**Kick-off: home companion robot**

Our home-care service looks after older people who live alone. We build and repair our own equipment, and we need an armless robot on wheels that comes when called, shows reminders and video calls, carries small things and offers a handle to steady a person. We will build 20 a year. It is a mid-priced product: cost matters, but less than safety and quick repair in the client's home.

**Size and use**
- At most 1,400 mm high, 500 mm wide and 40 kg. It turns on the spot within a 750 mm circle.
- It drives at 1 m/s on hard floor and carpet, over 12.7 mm thresholds and up 1:12 ramps.
- 24 V supply, about 200 W while driving, four hours of mixed use per charge.
- A tray for 2 kg, between 400 and 550 mm high.
- A handle between 600 and 800 mm high. A person may lean on its middle with 250 N straight down, with the screen facing ahead or back, and the parked robot must stay put.
- The screen can be turned by hand to face ahead or back, and suits a seated reader.
- On its rounds it gathers loose dust from hard floors.

**Safety**
- ISO 13482 applies. The robot stops for people, furniture and stairs, and when touched.
- It holds itself on a ramp without power. One person can roll a dead robot away.

**What it must fit**
- Our tablet: 295 × 215 × 25 mm, 1.8 kg, 19 V.
- Our docks: two sprung blades 160 mm apart, pressing up on contacts 58 mm above the floor, about 45 mm in from the robot's front.

**Service**
- One technician changes the battery in the home without lifting the robot.

**Making**
- We have a general workshop with machining, sheet metal, welding and assembly. Outside suppliers offer casting, moulding, forming, printing, cutting, coating, circuit boards and catalogue parts.

**Design reasoning**

**1. Loads that size the robot**

I allow 34 kg for the robot and 2 kg for the tray's load, 353 N together. A 1:12 ramp asks 353 × 0.083 = 29 N. The lean is the hard case: 250 N acts 203 mm from the post's axis, a moment of 51 Nm.

**2. Drive wheels in the middle, a castor at each end**

Drive wheels at the rear with one castor ahead would be simpler. With the axle 150 mm further back, though, the front corners sweep 402 mm, a circle of about 805 mm. With the axle in the middle the farthest point is the dust roller's rear corner at 330 mm, so the circle is 660 mm. The handle then also lies close to a castor whether it faces ahead or back.

**3. Sprung drives, fixed castors**

Four wheels need springing to keep the tyres on the floor. Sprung castors lose: at 11 N/mm, a 250 N lean would sink one by about 23 mm. So both castors are fast under the floor plate, and both drives ride on one frame, the bogie, hinged 180 mm ahead of the axle.
- Its spring gives 92 N, which is 92 × 283/180 = 145 N at the tyres. With the bogie's own weight I estimate 235 N.
- The wheels drop 9.4 mm. A castor on a 12.7 mm threshold asks 12.7 × 221/390 = 7.2 mm.
- When parked, a 300 N permanent magnet ties the bogie to the frame, so the spring cannot lift the base under a hand. The brakes' current cancels it.

**4. Motors beside the axles**

In line, the motor (131 mm), brake (36) and bearing housing (36) need 203 mm a side; the rim's inner face is at 173. So the motor sits above and behind the axle and drives it by a T5 belt, 36 to 40 teeth.
- Speed: 150 × 36/40 = 135 rpm, or 1.02 m/s on 145 mm tyres.
- Ramp: 29 × 0.0725/2 = 1.1 Nm a wheel, against 2.9 rated.
- Square threshold: even with all 353 N on the tyres, 353 × 0.0725 × sin 34.4°/2 = 7.2 Nm a wheel, against 8 peak.
- The 12 mm stainless axle runs in two 6001 bearings. With half the robot on one wheel it sees 177 N × 41 mm at the keyway's end, about 55 MPa. Doubled for the keyway's notch, that leaves room for the belt's pull below the 240 or so that 303 endures in rotating bending.
- A 4 Nm spring-applied brake on each axle gives 110 N at the floor. A pull knob at the back frees both by wire.

**5. A bolted frame, and one post for the lean**

The frame is a 5 mm floor plate, 5 mm side plates, 20 mm square uprights and a 16 mm crossmember, all aluminium. Bolted joints let a technician replace one piece.

A 40 × 6 mm tube of 6061-T6 rises from the crossmember through the swivel. Under 51 Nm it bends about 0.14° between flange and waist, which lowers the handle by 0.5 mm. The wall also gives its M6 screws six turns of thread at the flange and five at the turned journal.

The handle is one piece with the 6 mm waist plate, 711 mm high. Taken as simply supported over 189 mm, its 17 mm wide front bar sees about 121 MPa; 5052-H32 yields near 190.

**6. Screen, torso and head move by hand**

Motors here would add weight and pinch points for movements made a few times a day.
- **Torso:** two plastic bushes, 44 mm apart at their middles, carry 51/0.044 = 1,160 N each, or 1.4 MPa. It turns 185° right and 45° left. A sprung plunger locks it every 7.5°, and so also facing ahead and back, where the handle is over a castor. With slots for those two alone, a torso left between them would swing away under a hand. The plunger has no rest position, so nobody can leave it pulled. Left between two slots, the handle still gives up to 203 × 0.131 = 27 mm before the pin drops; whether it drops under a quick pull too is to be tested.
- **Screen:** it tilts from 30° to 40°, with its middle about 830 mm high. Two clamp screws hold about 2 × 325 N × 2 faces × 0.2 × 22 mm = 5.7 Nm; the tablet asks 0.9.
- **Head:** an O-ring on the mast holds it, and a slot limits it to 30° each way.

**7. Seeing people, furniture and stairs**

A 270° laser scanner looks through a slot 243 to 273 mm high. Sixteen infrared rangers and nine sonars cover what lies below and above that plane. Rubber contact strips run round the hem, except at the wheels, and behind the roller. Higher up nothing feels a touch, and the sonars look out level from 352 mm, too low for a table top that the torso would strike. Before release, the robot must feel a touch at any height and see such a table top in time to stop. Which sensors do both on a torso that turns by hand, and how their leads reach the base, has to be worked out.

Four switches look down at the base's edge, too near to stop from full speed. The brakes give 110/36 = 3.1 m/s², so the robot needs 0.16 m plus 0.08 m of delay. I count on 0.31 m, since braking unloads the drives. Two more sensors therefore look through the slot at spots 343 mm ahead of the front castor's tread. The rear pair sees only 77 mm behind its castor, so reverse is limited to 0.3 m/s.

**8. Dust roller**

Two 76 mm rollers hang behind the base on hinged arms that lift 10°. They need no power, and the carrier unscrews for cleaning.

**9. Power and leads**

A 24 V, 20 Ah pack lies low at the front. Each stop button has two contacts: one drops the drive relay, the other cuts the brakes' current directly. Tablet power, network and USB run up the post's 28 mm bore, with slack for the swivel. The rear and lower front covers each join the harness through one blind-mate connector.

**10. Making 20 a year**

Moulded covers would need large tools for 20 sets. Instead:
- **Covers, most plates and brackets:** 5052-H32 sheet, laser-cut, then bent or rolled where the shape asks for it. The covers are 1.5 mm, with 80 mm corners.
- **Axles, hubs, collars and post:** turned from bar or tube; the post's journal and shoulder in one chucking.
- **Uprights and bogie bars:** sawn, then tapped in jigs; one bogie bar also gets a milled slot.
- **Torso, head, roller housing, sensor holders:** PA12, printed from powder, because their curves and angles need no tool.
- **Tray:** vacuum-formed ABS, the one piece with a simple mould.
- **Bought:** gear motors, brakes, magnet, castors, bearings, belts, battery, scanner, sensors, router and webcam.

**11. Assembly and service**

1. Screw uprights, hinge lugs, castors, dock contacts and roller hangers to the floor plate.
2. Slide in both drive units; join them, then fit spring and parking magnet's bracket.
3. Add side plates, shelf with boards and connector panel, scanner slot, and crossmember with scanner.
4. Fit the post, plug the harness and set the brake release while the base is open; fit the wheels.
5. Fit front and rear hoods, battery, lower front cover and roller carrier.
6. Fit tray, skirt, waist plate, mast, torso, cradle, head and tablet.

For a battery change, the lower front cover draws off ahead with the wheels on. Two screws free the strap, and the pack lifts over a 9 mm kerb and slides out.

**12. Check against the brief**

- **Height:** met, about 1,250 mm of 1,400.
- **Width:** met, 416 mm of 500; about 460 with the torso turned sideways.
- **Turning circle:** met, 660 mm of 750.
- **Mass:** to be weighed; I estimate 34 kg, which could grow to 38, and the larger base called for below comes on top; all of it must stay within 40.
- **Speed:** met by calculation on hard floor, 1.02 m/s against 1. On carpet it is to be tested: the drag has to stay below the 2 × 2.9/0.0725 = 80 N that the motors give at that speed.
- **Ramp:** the drive torque is enough by calculation; passing the top edge is to be tested. The edge asks the wheels to rise 169 × 221/390 × 0.083 = 8 mm and they have 4, so the robot rocks over it.
- **Thresholds:** to be tested. At a creep the tyres need friction of tan 34.4° = 0.68 on a square edge; smooth floors will need a run-up. The roller's ball feet, 4 mm clear of the floor, must ride up too.
- **24 V supply:** met by the pack. **About 200 W while driving, four hours:** to be tested. 480 Wh allows a mean of 120 W; at a steady 200 W it lasts 2.4 hours.
- **Tray:** met, floor at 443 mm and rim at 468, within 400 to 550; the 2 kg load is to be tested.
- **Handle height:** met, 711 mm, within 600 to 800.
- **Lean:** met by calculation. The load lies 34 mm outside the castor's tread, 8.6 Nm against about 49 Nm from the robot's weight.
- **Screen both ways:** met, it locks at 0° and 180°. **Tablet:** met, the cradle is drawn for 295 × 215 × 25 mm and the converter gives 19 V. **Dock contacts:** met, 160 mm apart, 58 mm high and 48 mm behind the bumper's front, against about 45; the contacts are 16 mm wide. **Seated reader:** to be tested.
- **Dust:** to be tested. The rollers cover 152 mm of the width.
- **Stopping for furniture and when touched:** not met so far; a table top goes unseen, and a touch above the hem unfelt. **Stopping for people and stairs:** to be tested. **ISO 13482:** not met so far, because of these two gaps and the level pull below; the risk assessment and the safety controls' performance levels also have to be worked out.
- **Holding on a ramp:** met by calculation, 110 N against 29; with 235 N on the tyres that asks a friction of only 0.12. **Rolling a dead robot:** to be tested.
- **Quick repair, battery change:** to be tested. The robot stays on its wheels, but the front cover's four hem screws are turned from below, with about 80 mm of room for a short key.
- **Coming when called, reminders, video calls:** to be tested. Microphone, webcam, speaker and tablet are drawn; their software has still to be shown.
- **Cost:** not costed; it has to be worked out before release.

The main weakness is level pull. I estimate that with a person leaning, the robot slides from about 40 N and tips at 57 N straight ahead, 42 N toward a corner, and 24 N with the torso at 45°, locked or not. The handle steadies; nobody may pull themselves up on it. A longer and wider base would tip later, but costs room in the home. That room must be spent, within the brief's width, circle and mass: before release, the base must stand longer and wider and hold the floor better, so that the robot does not slide or tip under a person steadying themselves. The pull to allow for has to be worked out; a fall stays beyond it, since 392 × 0.25/0.711 = 138 N sideways tips even a 40 kg robot 500 mm wide. The model does not yet have any of the changes called for before release: it still has the smaller base with its present grip on the floor, and it lacks the means to feel a touch above the hem or to see a table top that the torso would strike.

design.py (build123d, millimetres) builds the pieces and their assembly, and ends with product, the parts list, where each made piece names the folder of its shop programs. Its other words: bodies: what moves as one, the first standing still; joins: how the copies of a body hold; joints: a tree, each at 0 in the pose drawn; stops: copies that meet at the end of a range; couples: gears, screws, belts and cables; followers: pushed along until they touch; rolls: how it runs on the floor; springs: their two ends; cables: drawn only; order: each copy with the way it comes from, and how far; show: about six seconds of the product at work; along: threaded on before the wire is fixed; carries: the load of its use; yearly: how many are made in a year; spec: the ratings, loads, sizes and flows of such a product; drives: what moves each axis; tools: tool points with their payload. Part 1 of 5:

FILE: design.py
"""X points forward, y to the robot's left, z up. The origin is on the floor under the post."""
import functools
import math

from build123d import *


# ---------------------------------------------------------------- sizes: base covers
BASE_L, BASE_W, CORNER_R = 450, 400, 80
NOSE, FLANK = BASE_L / 2, BASE_W / 2
COVER_T, HEM_Z = 1.5, 85
DECK_Z, DECK_T = 380, 3
SEAM_X, SEAM_GAP = -48, 0.5
FRONT_START, REAR_END = SEAM_X + SEAM_GAP / 2, SEAM_X - SEAM_GAP / 2
SLOT_LOW, SLOT_HIGH, SLOT_FLOOR_T = 243, 273, 3
SLOT_SEAT = SLOT_LOW - SLOT_FLOOR_T
COVER_GAP, COVER_FLOAT, TOP_GAP = 1, 2, 1.5  # round the floor plate; the length of the screws' slots; under the slot's floor
ARCH_R, BUMPER_H, BUMPER_T = 78, 20, 4
TAIL_Z = 147  # the lower front cover's tails end above the tyres, so that it draws off ahead for the battery
SEAM_SCREW_X, UPPER_SEAM_Z, LOWER_SEAM_Z, STRIP_SCREW = -40, (330, 369), (152, 192, 231), (-60, 258)
STRIP_X, STRIP_Z, STRIP_T = (-68, -32), (145, 375), 3
HEM_LUG, HEM_LUG_X, HEM_LUG_Y, HEM_SCREW_IN, HEM_SLOT = (16, 18, 2), 110, 45, 12, (7, 4.2)
HEM_PIN = (4, 6)  # the rear hood hangs from its deck, and its lugs float 2 each way on the shoulders of these screws
BUMPER_SCREW, BUMPER_LEAD, BUMPER_BOSS = (82, 97), (30, 99), 10  # the lead's hole passes its plug
IR_Z, IR_ARCH_Z, IR_PITCH, IR_SIDE_X, IR_WINDOW = 127, 171, 60, 102, (30, 12)
IR_SEAT, IR_EARS = 10, 37
SONAR_Z, SONAR_FRONT_Y, SONAR_WINDOW, SONAR_PAIR = 352, 63, (40, 21), 21
SONAR_SEAT, SONAR_EARS = 13, 48
SPOT_Y, SPOT_TILT = 102, 14  # the floor sensors' red spots lie at the edge of the base
SPOT_SENSOR, SPOT_IN, SPOT_Z, SPOT_SCREWS = (31, 20, 11), 19, 96, [(-12.7, 8), (12.7, 8)]
CORNER_TRACK_Z, CORNER_TRACK_TILT = 98, 40  # infrared sensors in the rear corners look down outside the tyres' tracks
FRONT_TRACK_AT, FRONT_TRACK_UP, FRONT_TRACK_YAW, FRONT_TRACK_DIP = (192, 112), 9.5, 19, 40  # two more look far ahead through the slot
WALL_SCREW_X, SKIRT_SCREW, TIE_BASE = -20, (66, 128), (15, 10, 7)  # the screws hold cable tie bases
GLUE = 0.1  # bond line
HATCH_W, HATCH_LOW, HATCH_SPLIT, HATCH_HIGH, HATCH_R = 220, 233, 262, 334, 5
PANEL_T, PANEL_Z, PANEL_UNIT_L, RELEASE_HEAD_L = 3, 247, 28, 48
PANEL_HALF, PANEL_FOOT, PANEL_FOOT_BOLTS = 118, 26, [(-206, -110), (-206, 110)]  # the panel stands on the shelf, and stays there with all its leads
PANEL_SCREWS = [(y, z) for y in (-88, 88) for z in (222, 343)]
HATCH_SCREWS = [(s * y, z) for s in (-1, 1) for y, z in ((104, 283), (92, 327))]
PANEL_UNITS = {"Main switch": (-35, 20), "Fuse holder": (-64, 16), "Network socket": (-93, 20), "Charge socket": (80, 16), "Brake release": (14, 16)}  # y, thread
STOP_AT, STOP_HOLE = (-167, 0), 22.3  # IEC 60947-5-1 panel hole
ANTENNA_AT, ANTENNA_H, ANTENNA_LEAN, ANTENNA_HOLE = (-172, -112), 105, 8, 6.5
SPARE_AT = (ANTENNA_AT[0], -ANTENNA_AT[1])  # the antenna may stand on either side; the other hole is plugged
LINK_Y, LINK_DROP, LINK_ROOF = (75, 85), 11, 5  # blind-mate connectors of the rear hood, under the shelf, and of the lower front cover, under the slot's floor
D_FLANGE, D_PITCH, D_SHELL, D_BACK, D_GAP = (53, 12.5, 1), 47, (39, 8.4, 6), (39, 10, 8), 6.5  # D-sub, shell size B
PLUG_IN = 32  # the plug's flange, from the cover's outside
SOCKET_IN = PLUG_IN + 2 * D_FLANGE[2] + D_GAP
LINK_BOLTS = [(-26, SOCKET_IN + 17), (26, SOCKET_IN + 17)]

# ---------------------------------------------------------------- sizes: frame
FLOOR_Z, FLOOR_T = 87, 5
FLOOR_TOP, DECK_SEAT = FLOOR_Z + FLOOR_T, DECK_Z - DECK_T
SIDE_Y, SIDE_T = 140, 5
BAR = 20
UPRIGHT_Y = SIDE_Y + SIDE_T + BAR / 2
SHORT_X, TALL_X = (52, 175), -150
SHORT_L, TALL_L = SLOT_SEAT - FLOOR_TOP, DECK_SEAT - FLOOR_TOP
SHORT_BOLT_Z, TALL_BOLT_Z = (120, 215), (120, 235, 350)
SHORT_SPOTS = [(x, s * UPRIGHT_Y) for s in (-1, 1) for x in SHORT_X]
TALL_SPOTS = [(TALL_X, s * UPRIGHT_Y) for s in (-1, 1)]
CROSS_X, CROSS_T, CROSS_BOLT_X = (-45, 65), 16, (-25, 45)
CROSS_Z = DECK_SEAT - CROSS_T
CROSS_POCKET, CROSS_POCKET_Y, CROSS_POCKET_DEPTH = (94, 70, 8), 85, 11
DECK_SCREWS = [(-10, -132), (-10, 132)]
SHIM_T, SHIM_W, SHIM_END = 4, 72, 40  # the post stands on it, so that the front hood slides off under the flange
SCANNER_X, SCANNER_BACK, SCANNER_HOLE, SCANNER_SOCKET = 150, 97, 94, (-30, 330)
BRACKET_T, BRACKET_BOLTS = 3, [(52, -30), (52, 30)]
SCANNER_BOLTS = [(y, z) for y in (-35, 35) for z in (298, 335)]
SHELF_Z, SHELF_T, SHELF_X, SHELF_BOLT_X, SHELF_BOLT_Z, SHELF_TAB = 204, 2, (-215, 40), (-132, 22), 218, (24, 22)
SHELF_GROMMETS = [(-140, 0), (-72, 0), (10, 0)]
SHELF_GROMMET, DECK_GROMMET = (35, 28, 2.2), (12, 8, 2)  # hole, bore, thickness of a flange
BATTERY, BATTERY_X, BATTERY_SHEET, TRAY_BOLT_Y = (120, 240, 115), 110, 1.5, 131
BATTERY_PORT_Y, BATTERY_PORT_UP = -90, {"minus": 70, "plus": 78, "charge": 86}  # its sockets face forward, and are unplugged before it moves
STRAP_T, STRAP_X, STRAP_BOLT_Z, STRAP_PAD_X = 2, SHORT_X[1] + BAR / 2, 197, 150
STRAP_Z = FLOOR_TOP + BATTERY_SHEET + BATTERY[2]
BATTERY_KERB = 9  # low enough for the battery to lift over it and slide out under the scanner
PAD_T, PAD_GAP = 4, 3
CONTACT_AT, CONTACT_BLOCK, CONTACT_BODY, CONTACT_BOLT, CONTACT_WELL = (181, 80), (46, 32, 26), (10, 8), 15, (14, 12)
GLAND_AT, GLAND_D, GLAND_PITCH = (-150, 90), 12, 1.5  # the roller bumper's lead comes in here

# ---------------------------------------------------------------- sizes: boards
BOARD, BOARD_T, BOARD_LIFT = (120, 100), 1.6, 8
BOARD_HOLES = [(x, y) for x in (-55, 55) for y in (-45, 45)]
POWER_AT, CONTROL_AT = (-118, -78), (-118, 78)
DRIVER, DRIVER_AT, DRIVER_LIFT = (90, 60), (-85, 312), 7
DRIVER_HOLES = [(x, y) for x in (-40, 40) for y in (-25, 25)]
ROUTER_AT, CONVERTER_AT, BOX_EARS = (-8, 78), (-8, -78), 104
ROUTER, CONVERTER, PLUG_SEAT = (76, 92, 26), (64, 90, 30), 8
ROUTER_PORTS = {"socket": (-24, -33), "tablet": (0, -33), "scanner": (24, -33), "antenna": (-24, 30), "power": (0, 30)}
POWER_PLUGS = {"battery": (-44, 32), "switch": (-48, 12), "right drive": (37, 35), "left drive": (46, 35), "right brake": (42, 15), "left brake": (52, 15), "magnet": (42, 4),
               "rear stop": (-5, -6), "front stop": (10, -6), "pack": (-23, -10), "charge": (-30, -42), "dock": (-15, -42), "tablet": (-48, -24), "scanner": (-45, -41), "router": (-0.5, -42), "control": (27, -43)}
CONTROL_PLUGS = {"rear hood": (-28, 42), "front cover": (24, 42), "front sonars": (48, 30), "roller bumper": (-51, 20), "right track": (51, -7), "left track": (51, 4),
                 "right encoder": (24, -43), "left encoder": (41, -43), "right drive": (46, -31), "left drive": (46, -20), "power": (-24, -43), "usb": (-53, -14)}
DRIVER_PLUGS = {"supply": (22, -24), "motor": (21, 23), "control": (-39, 0)}

# ---------------------------------------------------------------- sizes: the 4 N m spring-applied brake as sold
SPRING_BRAKE_OD = 87  # coil body's diameter
SPRING_BRAKE_L = 36.3  # length from the mounting face
SPRING_BRAKE_PCD = 72  # circle of the three mounting screws
SPRING_BRAKE_HOLE = 4.3  # hole for a mounting screw
SPRING_BRAKE_SLEEVE = 8  # diameter of the spacer sleeves round the screws
SPRING_BRAKE_FLANGE = 0  # thickness of the steel flange on z = 0; 0 if the disc rubs on the machine's own face
SPRING_BRAKE_DISC = 6  # friction disc's thickness
SPRING_BRAKE_PLATE = 5  # armature plate's thickness
SPRING_BRAKE_GAP = 0.2  # air gap when braked
SPRING_BRAKE_BORE = 11  # hub's bore, H7
SPRING_BRAKE_KEY = 4  # keyway's width
SPRING_BRAKE_KH = 1.8  # keyway's depth in the hub
SPRING_BRAKE_HUB = 24  # hub's outer diameter
SPRING_BRAKE_HL = 18  # hub's length
SPRING_BRAKE_WIRE = 1.6  # lead's outer diameter
SPRING_BRAKE_PIVOT = 29  # the hand release's pivot, from the mounting face
SPRING_BRAKE_LEVER = 100  # the lever's eye, from the axis
SPRING_BRAKE_SWING = 10  # degrees from braked to free
RELEASE_PULL = 2 * SPRING_BRAKE_LEVER * math.sin(math.radians(SPRING_BRAKE_SWING))  # one wire draws both levers together

# ---------------------------------------------------------------- sizes: wheel drives, measured outward from the middle plane
WHEEL_D, RIM_D, DISC_D, DISC_T, TYRE_W = 145, 122, 108, 2, 30
AXLE_Z = WHEEL_D / 2
RIM_IN, RIM_OUT, DISC_SEAT = 173, 205, 202
RIM_POCKET, RIM_WEB, WHEEL_HUB_D, TYRE_BORE = 108, 6, 32, 119  # the tyre is stretched on
HOUSING_D, HOUSING_L, HOUSING_PILOT, HOUSING_PCD = 82, 36, 36, 66
HOUSING_IN = SIDE_Y - HOUSING_L
AXLE_D, BEARING_D, BEARING_W = 12, 28, 8  # 6001-2RS, clearance C3
BEARING_SEAT, AXLE_SEAT, END_PLAY = BEARING_D + 0.01, AXLE_D + 0.01, 0.2  # H7 and m5: the inner rings are pressed on, the outer ones slide in
BEARINGS_AT = (HOUSING_IN, SIDE_Y + SIDE_T - 2 - BEARING_W)
AXLE_IN, FRICTION_T, BRAKE_LEADS = 82, 2, (18.7, 58.2)  # the leads end so far from the brake's face and axis
BRAKE_AT = HOUSING_IN - FRICTION_T
WHEEL_KEY, BRAKE_KEY = (4, 45, 170.5, 3.5), (4, 14, 93, 3)  # DIN 6885: width, length, middle, radius of the keyway's floor
KEYWAY_TOP, KEY_PRESS = WHEEL_KEY[3] + WHEEL_KEY[0] + 0.3, 0.02  # P9 in the shaft
PULLEY_IN, PULLEY_HUB_L, PULLEY_L = SIDE_Y + SIDE_T + 0.5, 8, 23
HUB_IN = PULLEY_IN + PULLEY_L
BELT_PITCH, BELT_W, BELT_TEETH, AXLE_TEETH, MOTOR_TEETH = 5, 10, 78, 40, 36  # T5
BELT_C, BELT_RISE, BELT_TAKE_UP = 99.95, 58, 6
MOTOR_D, MOTOR_L, MOTOR_BOSS, MOTOR_PCD, MOTOR_HUB_L = 42, 131, 25, 32, 6
MOTOR_SHAFT, MOTOR_KEY, MOTOR_SET = (8, 23), (3, 18, 12.5, 2.2), 3  # diameter and length; the 3 x 3 key that the gearhead is sold with; the set screw that bears on it
MOTOR_FACE, MOTOR_PLATE, MOTOR_CLAMPS = SIDE_Y + SIDE_T, (58, 60, 3), [(x, y) for x in (-23, 23) for y in (-24, 24)]
CAM_D, CAM_KEY = 22, 4
CAM_AT = (BELT_C - MOTOR_PLATE[0] / 2 - CAM_D / 2, BELT_TAKE_UP / 2)  # its screw
BELT_GUARD_W, BELT_GUARD_H, BELT_GUARD_T, BELT_GUARD_EAR = 79, 26.5, 2, 3
BELT_GUARD_C, BELT_GUARD_BOLTS = BELT_C + 8, [(84, -45), (84, 45)]

# ---------------------------------------------------------------- sizes: the bogie
# Both castors stand fast under the floor plate, so that a lean on the handle doesn't rock the robot. Both drives ride on one stiff, sprung frame, which keeps it from rolling.
BOGIE_AT, BOGIE_DROOP, BOGIE_BUMP, BOGIE_EYE, BOGIE_ARM_TOP = (180, 56), 3, 1.3, 14, 80  # the wheels rise 4 and drop 9.4; a 12.7 threshold asks 7.2, the foot of a 1 in 12 ramp 8
BOGIE_REAR = -126  # of its opening in the side plates
BEAM, BEAM_AT, BEAM_BOLTS = (50, 16), (77, 61), (-17, 0, 17)
LUG, LUG_BOLTS, PIVOT_D, PIVOT_L = (30, 20), (-8, 8), 8, 26
PIVOT_FLANGE, BOGIE_PLAY = 1, 0.8  # the bushes' flanges; the end play between them and both lugs, more than the widths of frame and bogie scatter
SPRING_X, SPRING_BAR, SPRING_BAR_BOLTS, SPRING_SLOT, SPRING_SLOT_OFF, SPRING_SHOULDER = -103, (30, 16), (-7.5, 7.5), (17, 11), 1.3, 9
SPRING_D, SPRING_WIRE, SPRING_COILS, SPRING_FITTED, SPRING_FREE = 25, 2.5, 8, 40, 61  # 92 N; with the bogie's own weight, 235 N on the tyres, which is two thirds of the robot
# Whenever the brakes are on, a permanent magnet on the spring bar grips an armature that hangs from the frame: the spring can't lift the base under a hand on the handle.
# The brakes' current cancels the magnet, and the bogie drops free of it. The armature rides up with the magnet.
PARK_Y, MAGNET, ARMATURE, PARK_PLAY, PARK_SCREW_L = -45, (40, 30), (42, 6), 1.5, 25
PARK_T, PARK_W, PARK_WEB_X, PARK_TOP, PARK_BOLTS = 5, 40, -134, 178, [(-157, -11), (-157, 11)]

# ---------------------------------------------------------------- sizes: castors and floor roller
CASTOR_X, CASTOR_D, CASTOR_W, CASTOR_TRAIL = 195, 70, 56, 26
ROLLER_X, ROLLER_SHELL_Z, ROLLER_SHELL_R, ROLLER_HALF, CAP_T = -258, 33, 31, 157, 3
ROLLER_D, ROLLER_L, ROLLER_PIN_L, ROLLER_PLAY, CAP_SPIGOT = 44, 76, 90, 0.4, 7
ROLLER_BUMPER_HALF, ROLLER_LEAD, ROLLER_LEAD_Z = 150, (139, 37), 53  # the housing is the robot's rearmost part, and carries a bumper of its own
ROLLER_Y = ROLLER_HALF - CAP_SPIGOT - ROLLER_PLAY - ROLLER_L / 2
CARRIER_Y, CARRIER_T, CARRIER_PLAY, CARRIER_LIFT = 150, 3, 0.2, 10
ARM_Y = CARRIER_Y + CARRIER_T + CARRIER_PLAY
CARRIER_PIVOT, CARRIER_SPAN = (-114, 32), 46
HANGER_X, HANGER_BOLTS = CARRIER_PIVOT[0] - CARRIER_SPAN / 2, [(-25, -17), (25, -17)]
NECK_SCREWS, NECK_TOP = [(-212, 30), (-197, 30)], 68
FOOT_AT, FOOT_TAB_Z = (-169, 182), 50
FOOT_CLEAR = 4  # with the carrier's lift, the ball feet pass a 12.7 threshold; set by their nuts
SLEEVE_D, SLEEVE_L = 8, CARRIER_T + 2 * CARRIER_PLAY

# ---------------------------------------------------------------- sizes: post, tray and skirt
POST_D, POST_WALL, POST_LOW = 40, 6, 322  # one tube runs from the crossmember up through the swivel
JOURNAL_D, JOURNAL_PLAY = 38, 0.08  # its top is turned for the swivel's bushes
SOCKET_D, SOCKET_BORE, SOCKET_SINK = 54, POST_D + 0.3, 0.9  # takes raw tube; sunk screws in two headings draw it to one side and clock it
FLANGE_D, FLANGE_T, FLANGE_PCD, FLANGE_Z = 100, 5, 80, DECK_SEAT + SHIM_T
TRAY, TRAY_R, TRAY_Z, TRAY_H, TRAY_T, TRAY_LIP, TRAY_DRAFT = (340, 320), 55, 440, 28, 2.6, 6, 15
COLLAR_D, COLLAR_H, COLLAR_PCD, COLLAR_SLIT = 62, 30, 51, 2
TRAY_PLATE_D, TRAY_PLATE_T, TRAY_SWELL = 200, 2, 0.1  # the formed floor comes out that much thicker
TRAY_PLATE_Z = TRAY_Z - TRAY_SWELL - TRAY_PLATE_T
SKIRT_T, SKIRT_LOW, SKIRT_HIGH, SKIRT_HALF = 1.5, DECK_Z + 1.5, 703, 120
SKIRT_RAKE, SKIRT_LEAN, SKIRT_FRONT_R, SKIRT_REAR_R = 17.5, 11.5, 72, 100
SKIRT_BAND, SKIRT_NOTCH_X, SKIRT_HEEL_X = 675, 3, 145
SKIRT_TOE = SKIRT_HALF + (SKIRT_HIGH - SKIRT_LOW) * math.tan(math.radians(SKIRT_RAKE))
SKIRT_TOP_T, SKIRT_TOP_PCD = 4, 72
TAB_Y, TAB_T, TAB_UP, TAB_SCREWS = 70, 3, 16, [(193, -12), (193, 12)]
TOE_FLOAT = 3  # the skirt's holes and the tabs' slots take up the stack from deck to waist
SKIRT_LEAD = (140, 118)  # the front button's lead goes through the deck here
GUARD_D, GUARD_H, GUARD_UP, GUARD_FLOOR = 86, 13, 224, 2

# ---------------------------------------------------------------- sizes: swivel and torso
WAIST_Z, WAIST_T, WAIST_R, WAIST_EDGE = 705, 6, 150, 1
WAIST_TOP = WAIST_Z + WAIST_T
HANDLE_X, HANDLE_HALF, HANDLE_CORNER_X, HANDLE_BAR, HANDLE_ROOT = 212, 103, 183, 17, 128
SWIVEL_RANGE, SWIVEL_STOP_R = (-185, 45), 68
SWIVEL_PIN, SWIVEL_SLOT = 6, 8  # the stop pin runs clear of both flanks, and meets only the slot's ends
LOCK_R, LOCK_TURN, LOCK_STOPS = 85, 60, [7.5 * k for k in range(-24, 7)]  # it locks all the way round, and at 0 and -180 with the handle over a castor
LOCK_D, LOCK_PITCH, LOCK_PIN, LOCK_TRAVEL, LOCK_THREAD, LOCK_HEX, LOCK_KNOB, LOCK_NUT = 12, 1.5, 6, 6, 20, (14, 7), (25, 24), (18, 6)  # the index plunger as sold
LOCK_SLOT = (8, 6.4)  # radial, so that the pin drops in with the waist plate off centre
SWIVEL_Z, SWIVEL_PILOT, SWIVEL_BORE = 672, 56, 26
BUSH_D, BUSH_FLANGE, BUSH_T, BUSH_L = 42, 54, 2, 22
HUB_D, HUB_TOP, HUB_FLANGE_D, HUB_FLANGE_T, HUB_PCD, FOOT_PCD = 72, 767, 98, 6, 86, 63
THRUST_T, WAVE_H, RETAINER_H, RETAINER_PCD = 1, 2.4, 8, 33
WAVE_Z = HUB_TOP + BUSH_T + THRUST_T
RETAINER_Z = WAVE_Z + WAVE_H - 2
MAST_LOW, MAST_HIGH, MAST_WALL, MAST_SOCKET, MAST_PORT, MAST_PORT_Z = 789, 1006, 5, 23, 24, 880
CONE_R, NECK_R, NECK_MOUTH, NECK_LOW, NECK_HIGH, SHELL_T = 112, 63, 57, 944, 990, 2.5
RING_D, RING_Z, RING_H, RING_PCD, WEB_T, PEG_R = 68, 938, 12, 55, 4, 107
CONE_PORT_TURN, CONE_PORT_UP = -45, 6
NOTCH_LIP_R = 0.75  # the screen's notch cuts the wall at a flat angle, and its inner edge is rounded
GRIP, GRIP_R, GRIP_BOLT, GRIP_SQUEEZE = (8, 44, 10), 94, 18, 0.3
GRIP_SEATS = {"network": (-10, 5), "usb": (-3, 3.5), "power": (3, 4), "speaker": (10, 3)}  # place across, the lead's diameter
USB_HUB, USB_HUB_X, USB_PITCH = (26, 68, 16), 66, 10  # a hand reaches it through the cradle's window

# ---------------------------------------------------------------- sizes: screen, from its pivot: across, up the slope, out
TILT_AT, TILT, TILT_RANGE = (59, 835), 38, (30, 40)
TABLET, TABLET_UP, TABLET_BACK = (295, 215, 25), -44, 18
TABLET_LOW, TABLET_HIGH, TABLET_FRONT = TABLET_UP - TABLET[1] / 2, TABLET_UP + TABLET[1] / 2, TABLET_BACK + TABLET[2]
DISPLAY, DISPLAY_UP = (270, 170), 7
TABLET_VENTS = range(-134, -100, 5)
CRADLE_T = 2
CRADLE_BACK = TABLET_BACK - PAD_GAP - CRADLE_T
CRADLE_BOLTS = [(u, v) for u in (-37.5, 37.5) for v in (-17.5, 17.5)]  # VESA MIS-C 75 x 35
CLIP_SCREWS, PAD_U = [(132, TABLET_UP - 10), (132, TABLET_UP + 10)], 85
BLOCK_W, BLOCK_GROOVE, BLOCK_FACE, BLOCK_BOLT_Z, CLAMP_R = 30, 20, 31, (856, 876), 22
BLOCK_BACK = math.sqrt(POST_D ** 2 - BLOCK_GROOVE ** 2) / 2
EAR_U = BLOCK_W / 2 + 1
PLUGS_U, PLUG_L, PLUG_OUT = (-113, -126, -139), 22, TABLET_BACK + 9
PLUG_SOCKET, PLUG_GRIP = (8, 8, 5), 0.04
SPEAKER_AT, SPEAKER_BOLT = (197, -80, 674), (174, -94)

# ---------------------------------------------------------------- sizes: head
HEAD_Z, HEAD_R, HEAD_TURN, HEAD_SWING = 1074, 100, 19, 30
HEAD_FLOOR, SLEEVE_LOW, HEAD_STOP_Z, HEAD_RING_Z = 986, 962, 972, 996
VISOR, EAR_D, EAR_RING, EAR_SEAT, EAR_H, EAR_BOSS = (26, 76), 30, 18, 98.8, 5, 10
CROWN, WEBCAM_Z, WEBCAM_D, WEBCAM_BALL = HEAD_R - 0.5, 1221, 58, 24
WEBCAM_FLANGE, WEBCAM_STUD, CROWN_T = (24, 2), 20, 8  # the stud's hole and nut pass the USB plug
HEAD_SOCKET, HEAD_SOCKET_AT = (18, 10, 30), (13, -30)  # below the left ear

# ---------------------------------------------------------------- standard sizes
PITCH = {3: 0.5, 4: 0.7, 5: 0.8, 6: 1, 8: 1.25, 10: 1.5}
CLEAR = {3: 3.4, 4: 4.5, 5: 5.5, 6: 6.6, 10: 10.5}
CORE = {3: 2.5, 4: 3.3, 5: 4.2, 6: 5, 10: 8.5}
STANDOFF_HOLE, CLINCH_HOLE = 4.2, {3: 4.2, 4: 5.4}
DOWEL_PRESS = 0.02
EDGE_BREAK = 0.3  # on the cut edges of large sheet pieces that a hand meets
UP, DOWN, AHEAD, BACK, LEFT, RIGHT = (0, 0, 1), (0, 0, -1), (1, 0, 0), (-1, 0, 0), (0, 1, 0), (0, -1, 0)
SIDES = (-1, 1)  # right, left
ON_FLOOR = (Align.CENTER, Align.CENTER, Align.MIN)


# ================================================================ places
def polar(r, angle):
    return r * math.cos(math.radians(angle)), r * math.sin(math.radians(angle))


def circle_of(pcd, count, start=0):
    return [polar(pcd / 2, start + k * 360 / count) for k in range(count)]


def facing(point, way):
    """A place at the point, with its z along the way."""
    return Location(Plane(point, z_dir=way))


def on_wall(x, y, heading, z):
    """A place on the outside of the base's wall: x along the wall, y up, z inward."""
    return Location(Plane((x, y, z), x_dir=(*polar(1, heading - 90), 0), z_dir=(*polar(-1, heading), 0)))


def on_corner(heading, z):
    x, y = polar(CORNER_R, heading)
    return on_wall(x + math.copysign(NOSE - CORNER_R, x), y + math.copysign(FLANK - CORNER_R, y), heading, z)


# Each row of sensors runs round its cover from the right to the left.
REAR_RANGERS = [on_wall(-IR_SIDE_X, -FLANK, -90, IR_Z), on_corner(-135, IR_Z), *[on_wall(-NOSE, k * IR_PITCH, 180, IR_Z) for k in (-1, 0, 1)],
                on_corner(135, IR_Z), on_wall(-IR_SIDE_X, FLANK, 90, IR_Z)]
FRONT_RANGERS = [on_wall(0, -FLANK, -90, IR_ARCH_Z), on_wall(IR_SIDE_X, -FLANK, -90, IR_Z), on_corner(-45, IR_Z), *[on_wall(NOSE, k * IR_PITCH, 0, IR_Z) for k in (-1, 0, 1)],
                 on_corner(45, IR_Z), on_wall(IR_SIDE_X, FLANK, 90, IR_Z), on_wall(0, FLANK, 90, IR_ARCH_Z)]
REAR_SONARS = [on_corner(-135, SONAR_Z), on_wall(-NOSE, 0, 180, SONAR_Z), on_corner(135, SONAR_Z)]
FRONT_SONARS = [on_wall(0, -FLANK, -90, SONAR_Z), on_corner(-45, SONAR_Z), *[on_wall(NOSE, s * SONAR_FRONT_Y, 0, SONAR_Z) for s in SIDES],
                on_corner(45, SONAR_Z), on_wall(0, FLANK, 90, SONAR_Z)]
RANGERS, SONARS = REAR_RANGERS + FRONT_RANGERS, REAR_SONARS + FRONT_SONARS
CORNER_RANGERS, CORNER_SONARS = (1, 5, 9, 13), (0, 2, 4, 7)
HEM_LUGS = [on_wall(x, y, heading, HEM_Z) * seat for end, ahead, seat in ((-1, 180, Pos(0, -HEM_LUG[2], -COVER_T)), (1, 0, Pos()))  # the rear ones lie under the hem's edge
            for s in SIDES for x, y, heading in ((end * HEM_LUG_X, s * FLANK, s * 90), (end * NOSE, s * HEM_LUG_Y, ahead))]
HEM_SPOTS = [tuple((place * Pos(0, 0, HEM_SCREW_IN)).position)[:2] for place in HEM_LUGS]
BUMPER_SCREWS = [(s * BUMPER_SCREW[0], BUMPER_SCREW[1]) for s in SIDES]
SPOT_HOLDERS = [on_wall(end * NOSE, s * SPOT_Y, ahead, SPOT_Z) for end, ahead in ((-1, 180), (1, 0)) for s in SIDES]
SPOT_SEAT = Pos(0, 0, SPOT_IN) * Rot(SPOT_TILT, 0, 0)  # the sensor's window on its holder; it looks along -y
SPOT_SENSORS = [place * SPOT_SEAT for place in SPOT_HOLDERS]
CORNER_TRACKS, CORNER_TRACK_SEAT = [on_corner(s * 135, CORNER_TRACK_Z) for s in SIDES], Pos(0, 0, SPOT_IN) * Rot(CORNER_TRACK_TILT, 0, 0)
FRONT_TRACKS = [Location((FRONT_TRACK_AT[0], s * FRONT_TRACK_AT[1], SLOT_HIGH + COVER_T), (0, 0, s * FRONT_TRACK_YAW)) for s in SIDES]
FRONT_TRACK_SEAT = Pos(0, 0, FRONT_TRACK_UP) * Rot(0, FRONT_TRACK_DIP, 90)
TRACK_SENSORS = [place * CORNER_TRACK_SEAT for place in CORNER_TRACKS] + [place * FRONT_TRACK_SEAT for place in FRONT_TRACKS]
LINKS = [on_wall(-NOSE, LINK_Y[0], 180, SHELF_Z - SHELF_T - LINK_DROP), on_wall(NOSE, LINK_Y[1], 0, SLOT_SEAT - LINK_DROP)]
LINK_SPOTS = [[tuple((place * Pos(x, 0, z)).position)[:2] for x, z in LINK_BOLTS] for place in LINKS]
D_HOLES = [(s * D_PITCH / 2, 0) for s in SIDES]
SLOT_VEE = SCANNER_X + 1  # where the slot's wings would meet
WALL_SCREWS = [on_wall(WALL_SCREW_X, s * (SLOT_VEE - WALL_SCREW_X), s * 45, (SLOT_LOW + SLOT_HIGH) / 2) * Pos(0, 0, -COVER_T / 2) for s in SIDES]
OUTWARD = Rot(180, 0, 0)
REAR_WALL = Plane((-NOSE, 0, 0), x_dir=LEFT, z_dir=AHEAD)

DRIVES = [Location(Plane((0, 0, AXLE_Z), x_dir=(-s, 0, 0), z_dir=(0, s, 0))) for s in SIDES]  # z outward along the axle, y up
BELTS = [place * Rot(0, 0, 90 - s * (90 - BELT_RISE)) for s, place in zip(SIDES, DRIVES)]  # x toward the motor
MOTOR_AT = (-polar(BELT_C, BELT_RISE)[0], AXLE_Z + polar(BELT_C, BELT_RISE)[1])
AXLE_PITCH_R, MOTOR_PITCH_R = (teeth * BELT_PITCH / (2 * math.pi) for teeth in (AXLE_TEETH, MOTOR_TEETH))
BELT_SLANT = math.asin((AXLE_PITCH_R - MOTOR_PITCH_R) / BELT_C)
BELT_RUN = BELT_C * math.cos(BELT_SLANT)
AXLES = [place * Rot(0, 0, 90 + math.degrees(BELT_PITCH / 2 / AXLE_PITCH_R - BELT_SLANT)) for place in BELTS]  # teeth in mesh
BRAKES, BRAKE_ROTORS = [place * Pos(0, 0, BRAKE_AT) * OUTWARD for place in DRIVES], [place * Pos(0, 0, BRAKE_AT) * OUTWARD * Rot(0, 0, -90) for place in AXLES]
LEVERS = [place * Pos(0, 0, SPRING_BRAKE_PIVOT) for place in BRAKES]
MOTORS = [place * Pos(BELT_C, 0, MOTOR_FACE) for place in BELTS]
SHAFTS = [place * Rot(0, 0, 90 + math.degrees((BELT_RUN - BELT_PITCH / 2) / MOTOR_PITCH_R - BELT_SLANT)) for place in MOTORS]
CASTORS = [Pos(CASTOR_X, 0, FLOOR_Z), Pos(-CASTOR_X, 0, FLOOR_Z)]
LUG_Y = SIDE_Y - PIVOT_FLANGE - BOGIE_PLAY / 2 - LUG[1] / 2
LUGS = [Location((BOGIE_AT[0], s * LUG_Y, FLOOR_Z), (180, 0, 90 + s * 90)) for s in SIDES]  # z down, y outward
# The spring bar's rear edge meets the floor plate as the wheels drop, and its top the post's shoulder as they rise.
SPRING_BAR_Z = BOGIE_AT[1] + (FLOOR_TOP - BOGIE_AT[1]) / math.cos(math.radians(BOGIE_DROOP)) + (BOGIE_AT[0] - SPRING_X + SPRING_BAR[0] / 2) * math.tan(math.radians(BOGIE_DROOP))
SPRING_Z = SPRING_BAR_Z + SPRING_BAR[1]
SPRING_STOP_Z = BOGIE_AT[1] + (SPRING_Z - BOGIE_AT[1]) / math.cos(math.radians(BOGIE_BUMP)) + (BOGIE_AT[0] - SPRING_X + SPRING_SHOULDER) * math.tan(math.radians(BOGIE_BUMP))
PARK_AT, ARMATURE_Z = (SPRING_X, PARK_Y), SPRING_Z + MAGNET[1]
CONTACTS = [(CONTACT_AT[0], s * CONTACT_AT[1]) for s in SIDES]
HANGERS = [Location((HANGER_X, s * CARRIER_Y, 0), (0, 0, 90 - s * 90)) for s in SIDES]
POWER, CONTROL = (Pos(*spot, SHELF_Z + BOARD_LIFT) for spot in (POWER_AT, CONTROL_AT))
DRIVERS = [Location(Plane((DRIVER_AT[0], s * (SIDE_Y - DRIVER_LIFT), DRIVER_AT[1]), x_dir=(s, 0, 0), z_dir=(0, -s, 0))) for s in SIDES]
SKIRT_FACE = Plane((SKIRT_TOE, 0, SKIRT_LOW), x_dir=LEFT, z_dir=(polar(1, SKIRT_RAKE)[0], 0, polar(1, SKIRT_RAKE)[1]))
GUARD = Location(SKIRT_FACE) * Pos(0, GUARD_UP)
STOPS = [Pos(*STOP_AT, DECK_Z), GUARD * Pos(0, 0, GUARD_FLOOR)]
SKIRT_SCREWS = [Location(SKIRT_FACE) * Pos(s * SKIRT_SCREW[0], SKIRT_SCREW[1]) * OUTWARD for s in SIDES]
LOCK_AT = polar(LOCK_R, LOCK_TURN)
LOCK = Pos(*LOCK_AT, SKIRT_HIGH - LOCK_THREAD) * OUTWARD
CORD_GRIP = Rot(0, 0, CONE_PORT_TURN) * Pos(GRIP_R, 0, WAIST_TOP)
SCREEN = Location(Plane((TILT_AT[0], 0, TILT_AT[1]), x_dir=LEFT, z_dir=(polar(1, TILT)[0], 0, polar(1, TILT)[1])))
CLAMP_AT = polar(-CLAMP_R, sum(TILT_RANGE) / 2)
TILT_PINS = [facing((TILT_AT[0] + x, s * BLOCK_W / 2, TILT_AT[1] + z), (0, s, 0)) for s in SIDES for x, z in ((0, 0), CLAMP_AT)]
HEAD = Location((0, 0, HEAD_Z), (0, 0, HEAD_TURN))
USB_SOCKET = HEAD * Pos(HEAD_SOCKET_AT[0], EAR_SEAT - EAR_BOSS - HEAD_SOCKET[1] / 2, HEAD_SOCKET_AT[1])
EARS = [HEAD * facing((0, s * EAR_SEAT, 0), (0, s, 0)) for s in SIDES]


# ================================================================ hole tables
def tapped(m, depth, along, spots):
    """Blind tapped holes."""
    return [dict(at=at, along=along, d=CORE[m], depth=depth + 3 * PITCH[m], tap=m, tap_depth=depth) for at in spots]


def tapped_through(m, wall, along, spots):
    return [dict(at=at, along=along, d=CORE[m], depth=wall + 5 * PITCH[m], tap=m, tap_depth=wall + 2.5 * PITCH[m], wall=wall) for at in spots]


def plain(d, wall, along, spots, **more):
    """Through holes; countersink or ream may follow."""
    return [dict(at=at, along=along, d=d, depth=wall + 0.3 * d + 2, wall=wall, **more) for at in spots]


def sunk(m, wall, along, spots):
    """Through holes for ISO 10642 heads."""
    return plain(CLEAR[m], wall, along, spots, countersink=round(2.24 * m, 2))


def at_height(z, spots):
    return [(x, y, z) for x, y in spots]


def set_screw_holes(outside, spots):
    """Radial M6 holes from a collar's outside to the tube in it, each by its heading and height."""
    return [hole for turn, z in spots for hole in tapped_through(6, (outside - POST_D) / 2 + 0.5, (*polar(-1, turn), 0), [(*polar(outside / 2, turn), z)])]


def socket_holes(spots, z0, bore=POST_D):
    """Radial holes for sunk M6 screws in a socket that starts at that height."""
    sink = round(2.24 * 6 + 2 * SOCKET_SINK, 2)
    return [hole for turn, z in spots for hole in plain(CLEAR[6], (SOCKET_D - bore) / 2 + 0.5, (*polar(-1, turn), 0), [(*polar(SOCKET_D / 2, turn), z - z0)], countersink=sink)]


def tube_holes(spots, z0, wall, d=POST_D):
    """The same screws' threads in the tube."""
    return [hole for turn, z in spots for hole in tapped_through(6, wall + 0.5, (*polar(-1, turn), 0), [(*polar(d / 2, turn), z - z0)])]


FLOOR_SUNK = {"upright": SHORT_SPOTS + TALL_SPOTS, "post": [(SPRING_X, 0)], "lug": [(BOGIE_AT[0] + x, s * LUG_Y) for s in SIDES for x in LUG_BOLTS]}
BATTERY_TRAY_BOLTS, PARK_SPOTS = [(BATTERY_X, s * TRAY_BOLT_Y) for s in SIDES], [(x, PARK_Y + y) for x, y in PARK_BOLTS]
BLOCK_BOLTS = [(x + d, y) for x, y in CONTACTS for d in (-CONTACT_BOLT, CONTACT_BOLT)]
HANGER_SPOTS = [(HANGER_X + x, s * (CARRIER_Y + y)) for s in SIDES for x, y in HANGER_BOLTS]
FLOOR_HOLES = [*sunk(5, FLOOR_T, UP, at_height(0, FLOOR_SUNK["upright"] + FLOOR_SUNK["post"])), *sunk(5, FLOOR_T, DOWN, at_height(FLOOR_T, FLOOR_SUNK["lug"])),
               *sunk(4, FLOOR_T, DOWN, at_height(FLOOR_T, BLOCK_BOLTS)), *tapped_through(5, FLOOR_T, UP, at_height(0, PARK_SPOTS)),
               *tapped_through(4, FLOOR_T, UP, at_height(0, BATTERY_TRAY_BOLTS + HANGER_SPOTS)), *tapped_through(3, FLOOR_T, UP, at_height(0, HEM_SPOTS)),
               *plain(GLAND_D - GLAND_PITCH, FLOOR_T + 4 * GLAND_PITCH, UP, [(*GLAND_AT, 0)], tap=GLAND_D, pitch=GLAND_PITCH, tap_depth=FLOOR_T + 2.5 * GLAND_PITCH)]
SIDE_BOLTS = [(x, z) for x in SHORT_X for z in SHORT_BOLT_Z] + [(TALL_X, z) for z in TALL_BOLT_Z]
SIDE_STANDOFFS = [(DRIVER_AT[0] + x, DRIVER_AT[1] + z) for x, z in DRIVER_HOLES]
SIDE_HOLES = plain(STANDOFF_HOLE, SIDE_T, UP, at_height(0, SIDE_STANDOFFS))


def upright_holes(length, bolts):
    return [*tapped(5, 14, UP, [(0, 0, 0)]), *tapped(4, 11, DOWN, [(0, 0, length)]), *tapped(5, 13, LEFT, [(0, -BAR / 2, z - FLOOR_TOP) for z in bolts])]


def on_drive_plate(side, *spots):
    """Spots of a belt's frame as that side's drive plate has them."""
    return [tuple((BELTS[side > 0] * Pos(*spot)).position)[::2] for spot in spots]


def drive_plate_holes(side):
    """Countersunk from the outer face."""
    way, z = (DOWN, SIDE_T) if side < 0 else (UP, 0)
    return [*sunk(6, SIDE_T, way, at_height(z, BEAM_SCREWS)), *sunk(5, SIDE_T, way, at_height(z, SPRING_BAR_SCREWS)), *plain(PIVOT_D + 1.8, SIDE_T, way, [(*BOGIE_AT, z)], ream=PIVOT_D + 2),
            *tapped_through(3, SIDE_T, way, at_height(z, on_drive_plate(side, *BELT_GUARD_BOLTS))), *tapped_through(4, SIDE_T, way, at_height(z, on_drive_plate(side, CAM_AT)))]


SHORT_HOLES = upright_holes(SHORT_L, SHORT_BOLT_Z) + tapped_through(4, BAR, BACK, [(BAR / 2, 0, STRAP_BOLT_Z - FLOOR_TOP)])  # through, so that one piece serves both sides
TALL_HOLES = upright_holes(TALL_L, TALL_BOLT_Z)
FLANGE_BOLTS = circle_of(FLANGE_PCD, 4, 45)
CROSS_FACE_HOLES = [hole for m, spots in ((6, FLANGE_BOLTS), (5, BRACKET_BOLTS), (4, DECK_SCREWS)) for hole in tapped_through(m, CROSS_T, UP, at_height(0, spots))]
CROSS_END_HOLES = [hole for s in SIDES for hole in tapped(5, 13, (0, -s, 0), [(x, s * SIDE_Y, CROSS_T / 2) for x in CROSS_BOLT_X])]
HOUSING_BOLTS, BRAKE_BOLTS = circle_of(HOUSING_PCD, 3, 90), circle_of(SPRING_BRAKE_PCD, 3, 30)
HOUSING_HOLES = [*tapped(4, 13, DOWN, at_height(HOUSING_L, HOUSING_BOLTS)), *tapped(4, 10, UP, at_height(0, BRAKE_BOLTS))]
AXLE_L = DISC_SEAT - 0.5 - AXLE_IN
AXLE_HOLES = tapped(5, 14, DOWN, [(0, 0, AXLE_L)])
BEAM_SCREWS = [(BEAM_AT[0] + x, BEAM_AT[1]) for x in BEAM_BOLTS]
SPRING_BAR_SCREWS = [(SPRING_X + x, SPRING_BAR_Z + SPRING_BAR[1] / 2) for x in SPRING_BAR_BOLTS]
BEAM_HOLES = [hole for way, z in ((UP, 0), (DOWN, 2 * SIDE_Y)) for hole in tapped(6, 18, way, [(x, 0, z) for x in BEAM_BOLTS])]
SPRING_BAR_HOLES = [hole for way, z in ((UP, 0), (DOWN, 2 * SIDE_Y)) for hole in tapped(5, 14, way, [(x, 0, z) for x in SPRING_BAR_BOLTS])]
SPRING_BAR_HOLES += sunk(5, SPRING_BAR[1], LEFT, [(0, -SPRING_BAR[1] / 2, SIDE_Y - PARK_Y)])
LUG_L = FLOOR_Z - BOGIE_AT[1] + 12
LUG_HOLES = [*tapped(5, 14, UP, [(x, 0, 0) for x in LUG_BOLTS]), *plain(PIVOT_D - 0.2, LUG[1], RIGHT, [(0, LUG[1] / 2, FLOOR_Z - BOGIE_AT[1])], ream=PIVOT_D - DOWEL_PRESS)]
MOTOR_BOLTS = circle_of(MOTOR_PCD, 4, 45)
MOTOR_PLATE_HOLES = [*plain(4.2, MOTOR_PLATE[2], UP, at_height(0, MOTOR_BOLTS)), *tapped_through(4, MOTOR_PLATE[2], UP, at_height(0, MOTOR_CLAMPS))]
SPRING_POST_HOLES = tapped(5, 13, UP, [(0, 0, 0)])
SHELF_STANDOFFS = [(x + u, y + v) for x, y in (POWER_AT, CONTROL_AT) for u, v in BOARD_HOLES]
BOX_BOLTS = [(x, y + s * BOX_EARS / 2) for x, y in (ROUTER_AT, CONVERTER_AT) for s in SIDES]
SLOT_FLOOR_HOLES = sunk(4, SLOT_FLOOR_T, DOWN, at_height(SLOT_FLOOR_T, SHORT_SPOTS)) + tapped_through(3, SLOT_FLOOR_T, UP, at_height(0, LINK_SPOTS[1]))
REAR_DECK_HOLES = sunk(4, DECK_T, DOWN, at_height(DECK_T, TALL_SPOTS))
TAB_BOLTS = [(x, s * TAB_Y + y) for s in SIDES for x, y in TAB_SCREWS]
FRONT_DECK_HOLES = [*sunk(4, DECK_T, DOWN, at_height(DECK_T, DECK_SCREWS)), *tapped_through(3, DECK_T, DOWN, at_height(DECK_T, TAB_BOLTS))]
STRIP_HOLES = tapped_through(3, STRIP_T, UP, at_height(0, [STRIP_SCREW, *[(SEAM_SCREW_X, z) for z in LOWER_SEAM_Z + UPPER_SEAM_Z]]))
PANEL_HOLES = tapped_through(3, PANEL_T, UP, at_height(0, PANEL_SCREWS + HATCH_SCREWS))

CONTACT_BLOCK_HOLES = [*tapped(4, 13, DOWN, [(s * CONTACT_BOLT, 0, CONTACT_BLOCK[2]) for s in SIDES]), *plain(CLEAR[5], CONTACT_BLOCK[2], UP, [(0, 0, 0)])]
CONTACT_STUD = CONTACT_BLOCK[2] - CONTACT_WELL[1] + 7
CONTACT_HOLES = [dict(at=(0, 0, CONTACT_STUD), along=DOWN, d=2, depth=5)]  # solder cup for the lead
# Screws in the sockets, by heading and height
FLANGE_SET = [(turn, z) for z in (POST_LOW + 12, FLANGE_Z - 12) for turn in (0, 90)]
SWIVEL_SET, FOOT_SET, RING_SET = [(turn, SWIVEL_Z + 10) for turn in (180, 90)], [(turn, MAST_LOW + MAST_SOCKET / 2) for turn in (180, 90)], [(180, RING_H / 2)]
FLANGE_HOLES = [*sunk(6, FLANGE_T, DOWN, at_height(FLANGE_T, FLANGE_BOLTS)), *socket_holes(FLANGE_SET, FLANGE_Z)]
COLLAR_BOLTS = circle_of(COLLAR_PCD, 3, 0)
COLLAR_CLAMP = (-COLLAR_PCD / 2, 9, 20)
COLLAR_HOLES = [*tapped(4, 10, UP, at_height(0, COLLAR_BOLTS)), *plain(CLEAR[4], COLLAR_CLAMP[1] - 2.5, RIGHT, [COLLAR_CLAMP]), *tapped_through(4, 30, RIGHT, [COLLAR_CLAMP])]
SKIRT_TOP_BOLTS, RETAINER_BOLTS = circle_of(SKIRT_TOP_PCD, 4, 45), circle_of(RETAINER_PCD, 4, 45)
SWIVEL_SEAT, POST_L = SKIRT_HIGH - SKIRT_TOP_T - SWIVEL_Z, RETAINER_Z - POST_LOW
SWIVEL_HOLES = [*tapped_through(4, 6, DOWN, at_height(SWIVEL_SEAT, SKIRT_TOP_BOLTS)), *socket_holes(SWIVEL_SET, SWIVEL_Z, JOURNAL_D)]
POST_HOLES = [*tube_holes(FLANGE_SET, POST_LOW, POST_WALL), *tube_holes(SWIVEL_SET, POST_LOW, POST_WALL - (POST_D - JOURNAL_D) / 2, JOURNAL_D),
              *tapped(3, 10, DOWN, at_height(POST_L, RETAINER_BOLTS))]
LOCK_SPOTS = [Rot(0, 0, LOCK_TURN - turn) * Pos(LOCK_R, 0) for turn in LOCK_STOPS]
SKIRT_TOP_HOLES = [*sunk(4, SKIRT_TOP_T, DOWN, at_height(SKIRT_TOP_T, SKIRT_TOP_BOLTS)),
                   *plain(LOCK_D - LOCK_PITCH, SKIRT_TOP_T + 4 * LOCK_PITCH, DOWN, [(*LOCK_AT, SKIRT_TOP_T)], tap=LOCK_D, pitch=LOCK_PITCH, tap_depth=SKIRT_TOP_T + 2.5 * LOCK_PITCH)]
TAB_FACE = Location(SKIRT_FACE) * Pos(0, TAB_UP, -SKIRT_T)
TAB_HOLES = tapped_through(3, TAB_T, tuple(-SKIRT_FACE.z_dir), [tuple(TAB_FACE.position - Vector(0, 0, DECK_Z))])
HUB_BOLTS, FOOT_BOLTS, PEGS = circle_of(HUB_PCD, 4, 45), circle_of(FOOT_PCD, 4, 45), circle_of(2 * PEG_R, 3, 60)
GRIP_BOLTS = [tuple((CORD_GRIP * Pos(0, s * GRIP_BOLT)).position)[:2] for s in SIDES]
WAIST_HOLES = [*tapped_through(5, WAIST_T, UP, at_height(0, HUB_BOLTS)), *tapped_through(3, WAIST_T, UP, at_height(0, GRIP_BOLTS)),
               *plain(5.8, WAIST_T, UP, [(-SWIVEL_STOP_R, 0, 0)], ream=SWIVEL_PIN - DOWEL_PRESS), *plain(CLEAR[4], WAIST_T, UP, [(*SPEAKER_BOLT, 0)])]
HUB_L = HUB_TOP - WAIST_Z
HUB_HOLES = [*plain(CLEAR[5], HUB_FLANGE_T, UP, at_height(WAIST_T, HUB_BOLTS)), *tapped(4, 10, DOWN, at_height(HUB_L, FOOT_BOLTS))]
RETAINER_HOLES = sunk(3, RETAINER_H, DOWN, at_height(RETAINER_H, RETAINER_BOLTS))
FOOT_H = MAST_LOW - HUB_TOP
FOOT_HOLES = [*plain(CLEAR[4], FOOT_H, UP, at_height(0, FOOT_BOLTS)), *socket_holes(FOOT_SET, HUB_TOP)]
MAST_HOLES = [*tapped_through(5, MAST_WALL + 0.5, BACK, [(POST_D / 2, 0, z - MAST_LOW) for z in BLOCK_BOLT_Z]), *tube_holes(FOOT_SET, MAST_LOW, MAST_WALL),
              *tapped_through(4, MAST_WALL + 0.5, AHEAD, [(-POST_D / 2, 0, HEAD_STOP_Z - MAST_LOW)]), *plain(MAST_PORT, 2.5 * MAST_WALL, AHEAD, [(-POST_D / 2, 0, MAST_PORT_Z - MAST_LOW)], countersink=MAST_PORT + 3)]
RING_BOLTS = circle_of(RING_PCD, 3, 0)
RING_HOLES = [*tapped_through(4, RING_H, UP, at_height(0, RING_BOLTS)), *set_screw_holes(RING_D, RING_SET)]
BLOCK_PIN_HOLES = [hole for s in SIDES for hole in tapped(5, 10, (0, -s, 0), [(x, s * BLOCK_W / 2, z) for x, z in ((0, 0), CLAMP_AT)])]
BLOCK_HOLES = plain(CLEAR[5], BLOCK_FACE - BLOCK_BACK, AHEAD, [(BLOCK_BACK - TILT_AT[0], 0, z - TILT_AT[1]) for z in BLOCK_BOLT_Z])


# ================================================================ half sections of the turned pieces: radius, height, and a chamfer if any
def half_section(*corners):
    points = []
    for before, here, after in zip(corners[-1:] + corners[:-1], corners, corners[1:] + corners[:1]):
        if len(here) == 2:
            points.append(here)
        else:
            corner = Vector(here[:2])
            points += [tuple(corner + (Vector(other[:2]) - corner).normalized() * here[2])[:2] for other in (before, after)]
    return points


def ring_section(bore, outside, height, edge=0.3):
    return half_section((bore / 2, 0, edge), (outside / 2, 0, edge), (outside / 2, height, edge), (bore / 2, height, edge))


LIP = BEARINGS_AT[1] + BEARING_W + END_PLAY - HOUSING_IN
HOUSING_SECTION = half_section((BEARING_SEAT / 2, 0, 0.5), (HOUSING_D / 2, 0, 0.5), (HOUSING_D / 2, HOUSING_L, 0.5), (HOUSING_PILOT / 2 - 0.1, HOUSING_L),
                               (HOUSING_PILOT / 2 - 0.1, HOUSING_L + SIDE_T, 0.5), (11.5, HOUSING_L + SIDE_T), (11.5, LIP), (BEARING_SEAT / 2, LIP))
INNER_SEAT, OUTER_SEAT = (u - AXLE_IN for u in BEARINGS_AT)
AXLE_SECTION = half_section((0, 0), (SPRING_BRAKE_BORE / 2 - 0.01, 0, 0.5), (SPRING_BRAKE_BORE / 2 - 0.01, INNER_SEAT - 1), (AXLE_SEAT / 2, INNER_SEAT - 1, 0.3), (AXLE_SEAT / 2, INNER_SEAT + BEARING_W),
                            (8, INNER_SEAT + BEARING_W, 0.3), (8, OUTER_SEAT, 0.3), (AXLE_SEAT / 2, OUTER_SEAT), (AXLE_SEAT / 2, OUTER_SEAT + BEARING_W),
                            (AXLE_D / 2 - 0.02, OUTER_SEAT + BEARING_W + 1), (AXLE_D / 2 - 0.02, AXLE_L, 0.5), (0, AXLE_L))
SPACER_SECTION = ring_section(AXLE_D + 0.2, 17, PULLEY_IN - BEARINGS_AT[1] - BEARING_W, 0.2)
RIM_SECTION = half_section((AXLE_D / 2, 0, 0.5), (WHEEL_HUB_D / 2, 0, 0.5), (WHEEL_HUB_D / 2, RIM_IN - HUB_IN), (RIM_D / 2, RIM_IN - HUB_IN, 1), (RIM_D / 2, RIM_OUT - HUB_IN, 1),
                           (DISC_D / 2 + 0.5, RIM_OUT - HUB_IN, 0.5), (DISC_D / 2 + 0.5, DISC_SEAT - HUB_IN), (AXLE_D / 2, DISC_SEAT - HUB_IN, 0.5))
SPRING_STOP, SPRING_TOP = SPRING_STOP_Z - FLOOR_TOP, SPRING_Z + SPRING_FITTED - FLOOR_TOP
SPRING_POST_SECTION = half_section((0, 0), (5, 0, 0.4), (5, SPRING_STOP), (SPRING_SHOULDER, SPRING_STOP), (SPRING_SHOULDER, SPRING_TOP), (13, SPRING_TOP), (13, SPRING_TOP + 4, 0.5), (0, SPRING_TOP + 4))
CONTACT_SECTION = half_section((0, -3), (8, -3, 1.5), (8, 0), (CONTACT_BODY[0] / 2, 0), (CONTACT_BODY[0] / 2, CONTACT_BODY[1], 0.5), (2.5, CONTACT_BODY[1]),
                               (2.5, CONTACT_STUD, 0.5), (0, CONTACT_STUD))
SLEEVE_SECTION = half_section((2.6, 0), (SLEEVE_D / 2, 0, 0.2), (SLEEVE_D / 2, SLEEVE_L, 0.2), (2.6, SLEEVE_L))
POST_SEAT = POST_LOW - FLANGE_Z
FLANGE_SECTION = half_section((15, POST_SEAT - 4, 1), (SOCKET_D / 2, POST_SEAT - 4, 1), (SOCKET_D / 2, 0), (FLANGE_D / 2, 0), (FLANGE_D / 2, FLANGE_T, 1),
                              (SOCKET_BORE / 2, FLANGE_T, 0.5), (SOCKET_BORE / 2, POST_SEAT), (15, POST_SEAT))
# The swivel's collar stands on the journal's shoulder, so that one turned length sets the wave spring. The end is a lead-in for the bushes.
JOURNAL_R, JOURNAL_Z, POST_BORE = (JOURNAL_D - JOURNAL_PLAY) / 2, SWIVEL_Z - POST_LOW, POST_D - 2 * POST_WALL
POST_SECTION = [(POST_BORE / 2, 0), (POST_D / 2, 0), (POST_D / 2, JOURNAL_Z), (JOURNAL_R, JOURNAL_Z), (JOURNAL_R, POST_L - 1.5), (JOURNAL_R - 0.4, POST_L), (POST_BORE / 2, POST_L)]
COLLAR_SECTION = ring_section(POST_D, COLLAR_D, COLLAR_H, 0.8)
SWIVEL_SECTION = half_section((JOURNAL_D / 2, 0, 0.3), (SOCKET_D / 2, 0, 0.5), (SOCKET_D / 2, SWIVEL_SEAT - 6), (44, SWIVEL_SEAT - 6, 0.5), (44, SWIVEL_SEAT, 0.5),
                              (SWIVEL_PILOT / 2 - 0.15, SWIVEL_SEAT), (SWIVEL_PILOT / 2 - 0.15, SKIRT_HIGH - SWIVEL_Z, 0.5), (JOURNAL_D / 2, SKIRT_HIGH - SWIVEL_Z, 0.5))
GUARD_SECTION = half_section((STOP_HOLE / 2, 0), (GUARD_D / 2, 0), (GUARD_D / 2, 4), (GUARD_D / 2 - 3, 8), (28, GUARD_H), (22, GUARD_H, 1), (18, GUARD_FLOOR), (STOP_HOLE / 2, GUARD_FLOOR))
HUB_SECTION = half_section((BUSH_D / 2, 0, 0.5), (SWIVEL_PILOT / 2 - 0.15, 0, 0.5), (SWIVEL_PILOT / 2 - 0.15, WAIST_T), (HUB_FLANGE_D / 2, WAIST_T, 0.5),
                           (HUB_FLANGE_D / 2, WAIST_T + HUB_FLANGE_T, 0.5), (HUB_D / 2, WAIST_T + HUB_FLANGE_T), (HUB_D / 2, HUB_L, 0.5), (BUSH_D / 2, HUB_L, 0.5))
RETAINER_SECTION = half_section((SWIVEL_BORE / 2, 0, 0.5), (21.5, 0, 0.3), (21.5, 2), (25.5, 2), (25.5, RETAINER_H, 0.5), (SWIVEL_BORE / 2, RETAINER_H, 0.5))
